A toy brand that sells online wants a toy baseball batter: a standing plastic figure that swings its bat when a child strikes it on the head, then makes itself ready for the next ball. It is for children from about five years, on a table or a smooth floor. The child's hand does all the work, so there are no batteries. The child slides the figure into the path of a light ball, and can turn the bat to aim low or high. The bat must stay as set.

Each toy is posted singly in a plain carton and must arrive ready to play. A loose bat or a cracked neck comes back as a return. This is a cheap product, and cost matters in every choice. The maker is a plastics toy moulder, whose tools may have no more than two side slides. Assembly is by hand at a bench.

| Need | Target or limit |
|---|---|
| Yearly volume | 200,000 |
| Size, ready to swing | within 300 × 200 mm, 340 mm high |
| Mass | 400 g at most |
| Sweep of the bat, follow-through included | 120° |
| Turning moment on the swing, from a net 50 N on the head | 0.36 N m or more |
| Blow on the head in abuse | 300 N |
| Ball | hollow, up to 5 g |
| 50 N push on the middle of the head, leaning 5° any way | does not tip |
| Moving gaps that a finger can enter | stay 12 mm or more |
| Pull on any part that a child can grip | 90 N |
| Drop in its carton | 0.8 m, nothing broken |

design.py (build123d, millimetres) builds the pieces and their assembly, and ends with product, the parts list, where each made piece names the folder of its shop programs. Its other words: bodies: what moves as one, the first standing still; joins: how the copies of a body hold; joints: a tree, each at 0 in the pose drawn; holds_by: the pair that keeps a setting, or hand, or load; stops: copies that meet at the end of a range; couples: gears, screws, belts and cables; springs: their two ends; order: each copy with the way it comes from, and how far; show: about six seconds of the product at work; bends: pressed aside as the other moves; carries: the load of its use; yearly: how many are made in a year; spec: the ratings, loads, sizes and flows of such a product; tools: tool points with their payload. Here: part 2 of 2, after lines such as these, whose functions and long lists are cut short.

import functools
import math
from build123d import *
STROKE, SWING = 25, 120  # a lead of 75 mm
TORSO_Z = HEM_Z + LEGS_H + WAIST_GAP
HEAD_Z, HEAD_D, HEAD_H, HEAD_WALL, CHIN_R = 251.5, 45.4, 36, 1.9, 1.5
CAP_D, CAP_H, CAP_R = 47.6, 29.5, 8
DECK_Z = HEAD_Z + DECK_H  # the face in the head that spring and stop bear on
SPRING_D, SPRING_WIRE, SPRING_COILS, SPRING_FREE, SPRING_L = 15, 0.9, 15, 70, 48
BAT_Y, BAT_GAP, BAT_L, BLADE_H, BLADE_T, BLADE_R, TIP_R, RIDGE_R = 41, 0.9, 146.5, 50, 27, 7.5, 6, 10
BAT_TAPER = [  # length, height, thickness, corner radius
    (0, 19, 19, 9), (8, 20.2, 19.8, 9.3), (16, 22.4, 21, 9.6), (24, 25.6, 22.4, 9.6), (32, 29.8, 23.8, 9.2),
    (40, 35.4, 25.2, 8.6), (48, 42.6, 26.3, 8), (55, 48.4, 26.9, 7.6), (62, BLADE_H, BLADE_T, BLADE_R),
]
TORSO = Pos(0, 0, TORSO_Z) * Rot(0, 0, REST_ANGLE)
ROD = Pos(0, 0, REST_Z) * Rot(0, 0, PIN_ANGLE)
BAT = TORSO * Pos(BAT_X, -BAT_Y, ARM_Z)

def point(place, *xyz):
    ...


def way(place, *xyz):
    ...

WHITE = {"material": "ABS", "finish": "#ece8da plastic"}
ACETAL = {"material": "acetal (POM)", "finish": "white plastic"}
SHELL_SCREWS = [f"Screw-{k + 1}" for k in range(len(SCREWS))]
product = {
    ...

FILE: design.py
    "pieces": {
        "Base": {"folder": "base", **WHITE},
        "Legs front": {"folder": "legs_front", **WHITE},
        "Legs rear": {"folder": "legs_rear", **WHITE},
        "Sleeve half": {"folder": "sleeve_half", **WHITE},
        "Rod": {"folder": "rod", **ACETAL},
        "Cam pin": {"folder": "cam_pin", "material": "cold-heading steel C10C", "finish": "zinc steel"},
        "Roller": {"folder": "roller", **ACETAL},
        "Cam": {"folder": "cam", **ACETAL},
        "Buffer": {"folder": "buffer", "material": "rubber NR", "finish": "black rubber"},
        "Return spring": {"folder": "return_spring", "material": "spring steel", "finish": "steel"},
        "Head": {"folder": "head", **WHITE},
        "Cap": {"folder": "cap", **WHITE},
        "Torso front": {"folder": "torso_front", **WHITE},
        "Torso rear": {"folder": "torso_rear", **WHITE},
        "Bat": {"folder": "bat", "material": "HDPE", "finish": "#e8c020 plastic"},
        "Bat keeper": {"folder": "bat_keeper", **WHITE},
        "Friction ring": {"bought": "ORING 13x2"},
        "Screw": {"bought": "TAPPING 2.9x9.5"},
    },
    "bodies": {
        "stand": ["Base-1", "Legs front-1", "Legs rear-1", "Sleeve half-1", "Sleeve half-2", "Buffer-1", "Return spring-1"],
        "plunger": ["Rod-1", "Cam pin-1", "Roller-1", "Roller-2", "Head-1", "Cap-1", "Screw-5"],
        "torso": ["Torso front-1", "Torso rear-1", "Cam-1", "Cam-2", "Bat keeper-1", *SHELL_SCREWS],
        "bat": ["Bat-1", "Friction ring-1"],
    },
    "joins": [  # glue: solvent cement, ABS to ABS
        ["Sleeve half-1", "Sleeve half-2", "glue"],
        ["Legs rear-1", "Base-1", "glue"],
        ["Legs front-1", "Base-1", "glue"],
        ["Legs front-1", "Legs rear-1", "glue"],
        ["Sleeve half-1", "Legs front-1", "glue"],
        ["Sleeve half-2", "Legs rear-1", "glue"],
        ["Cap-1", "Head-1", "glue"],
        ["Bat keeper-1", "Torso front-1", "glue"],
        ["Friction ring-1", "Bat-1", "press"],  # stretched onto the groove's floor
    ],
    "joints": [
        {"name": "head", "type": "slide", "on": "stand", "moves": "plunger", "at": [0, 0, DECK_Z - SPRING_L], "axis": [0, 0, -1], "range": [0, STROKE]},
        {"name": "waist", "type": "hinge", "on": "stand", "moves": "torso", "at": [0, 0, TORSO_Z], "axis": [0, 0, 1], "range": [0, SWING]},
        {"name": "bat roll", "type": "hinge", "on": "torso", "moves": "bat", "at": point(BAT, 0, 0, 0), "axis": way(BAT, -1, 0, 0), "holds_by": ["Friction ring-1", "Bat keeper-1"]},
    ],
    # The plunger has the only stops. The tracks run on past both, so that no tolerance can jam the cam
    "stops": [
        {"joint": "head", "at": 0, "between": ["Rod-1", "Sleeve half-1"]},
        {"joint": "head", "at": STROKE, "between": ["Head-1", "Sleeve half-1"]},
    ],
    "bends": [["Buffer-1", "Rod-1"]],
    # A cam of constant lead: the rollers press on the lower cam in the swing, and on the upper one in braking and on the way back.
    "couples": [{"follows": "waist", "drive": "head", "ratio": SWING / STROKE, "between": ["Cam-1", "Roller-1"]}],
    "springs": [{"copy": "Return spring-1", "from": ["stand", [0, 0, DECK_Z - SPRING_L]], "to": ["plunger", [0, 0, DECK_Z]]}],
    "tools": [{"on": "Bat-1", "at": point(BAT, -(BAT_TAPER[-1][0] + BAT_L) / 2, -BLADE_T / 2, 0), "payload_kg": 0.005}],  # a hollow ball, struck and not carried
    "order": [
        {"put": ["Base-1"]},
        {"put": ["Legs rear-1"], "from": [0, 1, 0], "travel": 40},
        {"group": "column", "steps": [
            {"put": ["Sleeve half-2"]},
            {"put": ["Buffer-1"], "from": [0, -1, 0], "travel": 25},
            {"put": ["Rod-1"], "from": way(ROD, 0, -1, 0), "travel": 35},
            {"put": ["Sleeve half-1"], "from": way(ROD, 0, -1, 0), "travel": 35},
            {"put": ["Cam-2"], "from": [0, 0, -1], "travel": 80},
            {"put": ["Cam pin-1"], "from": way(ROD, 0, -1, 0), "travel": 45},
            {"put": ["Roller-1"], "from": way(ROD, 0, -1, 0), "travel": 12},
            {"put": ["Roller-2"], "from": way(ROD, 0, 1, 0), "travel": 12},
            {"put": ["Cam-1"], "from": [0, 0, -1], "travel": 70},
        ]},
        {"put": ["@column"], "from": [0, -1, 0], "travel": 40},
        {"put": ["Legs front-1"], "from": [0, -1, 0], "travel": 40},
        {"put": ["Return spring-1"], "from": [0, 0, 1], "travel": 60},
        {"put": ["Head-1"], "from": [0, 0, 1], "travel": 65},
        {"put": ["Screw-5"], "from": [0, 0, 1], "travel": 15},
        {"put": ["Cap-1"], "from": [0, 0, 1], "travel": 35},
        {"put": ["Torso rear-1"], "from": way(TORSO, 0, 1, 0), "travel": 45},
        {"group": "ringed bat", "steps": [
            {"put": ["Bat-1"]},
            {"put": ["Friction ring-1"], "from": way(BAT, 1, 0, 0), "travel": 40},
        ]},
        {"group": "chest", "steps": [
            {"put": ["Torso front-1"]},
            {"put": ["@ringed bat"], "from": way(BAT, -1, 0, 0), "travel": 45},
            {"put": ["Bat keeper-1"], "from": way(TORSO, 0, 1, 0), "travel": 60},
        ]},
        {"put": ["@chest"], "from": way(TORSO, 0, -1, 0), "travel": 45},
        {"put": SHELL_SCREWS, "from": way(TORSO, 0, 1, 0), "travel": 50},
    ],
    "show": [
        {"move": {"head": STROKE}, "seconds": 1},
        {"move": {"head": 0}, "seconds": 1.1},
        {"move": {"bat roll": 30}, "seconds": 1},
        {"move": {"head": STROKE}, "seconds": 0.7},
        {"move": {"head": 0}, "seconds": 1.2},
        {"move": {"bat roll": 0}, "seconds": 1},
    ],
    "carries": [{"on": ["Cap-1"], "newtons": 50}],
    "spec": {
        "grams": 303,
        "size": [None, None, HEAD_Z + HEAD_H + CAP_H],
        "loads": [{"on": "Cap-1", "newtons": 300, "way": [0, 0, -1], "at": [0, 0, HEAD_Z + HEAD_H + CAP_H]}],  # a blow in abuse
        # The last 24 degrees of the travel are the follow-through into the buffer
        "work": [{"drive": "head", "by": "hand", "out": "waist", "travel": SWING, "newtons": 360}],  # N mm, from a net 50 N on the cap
    },
}
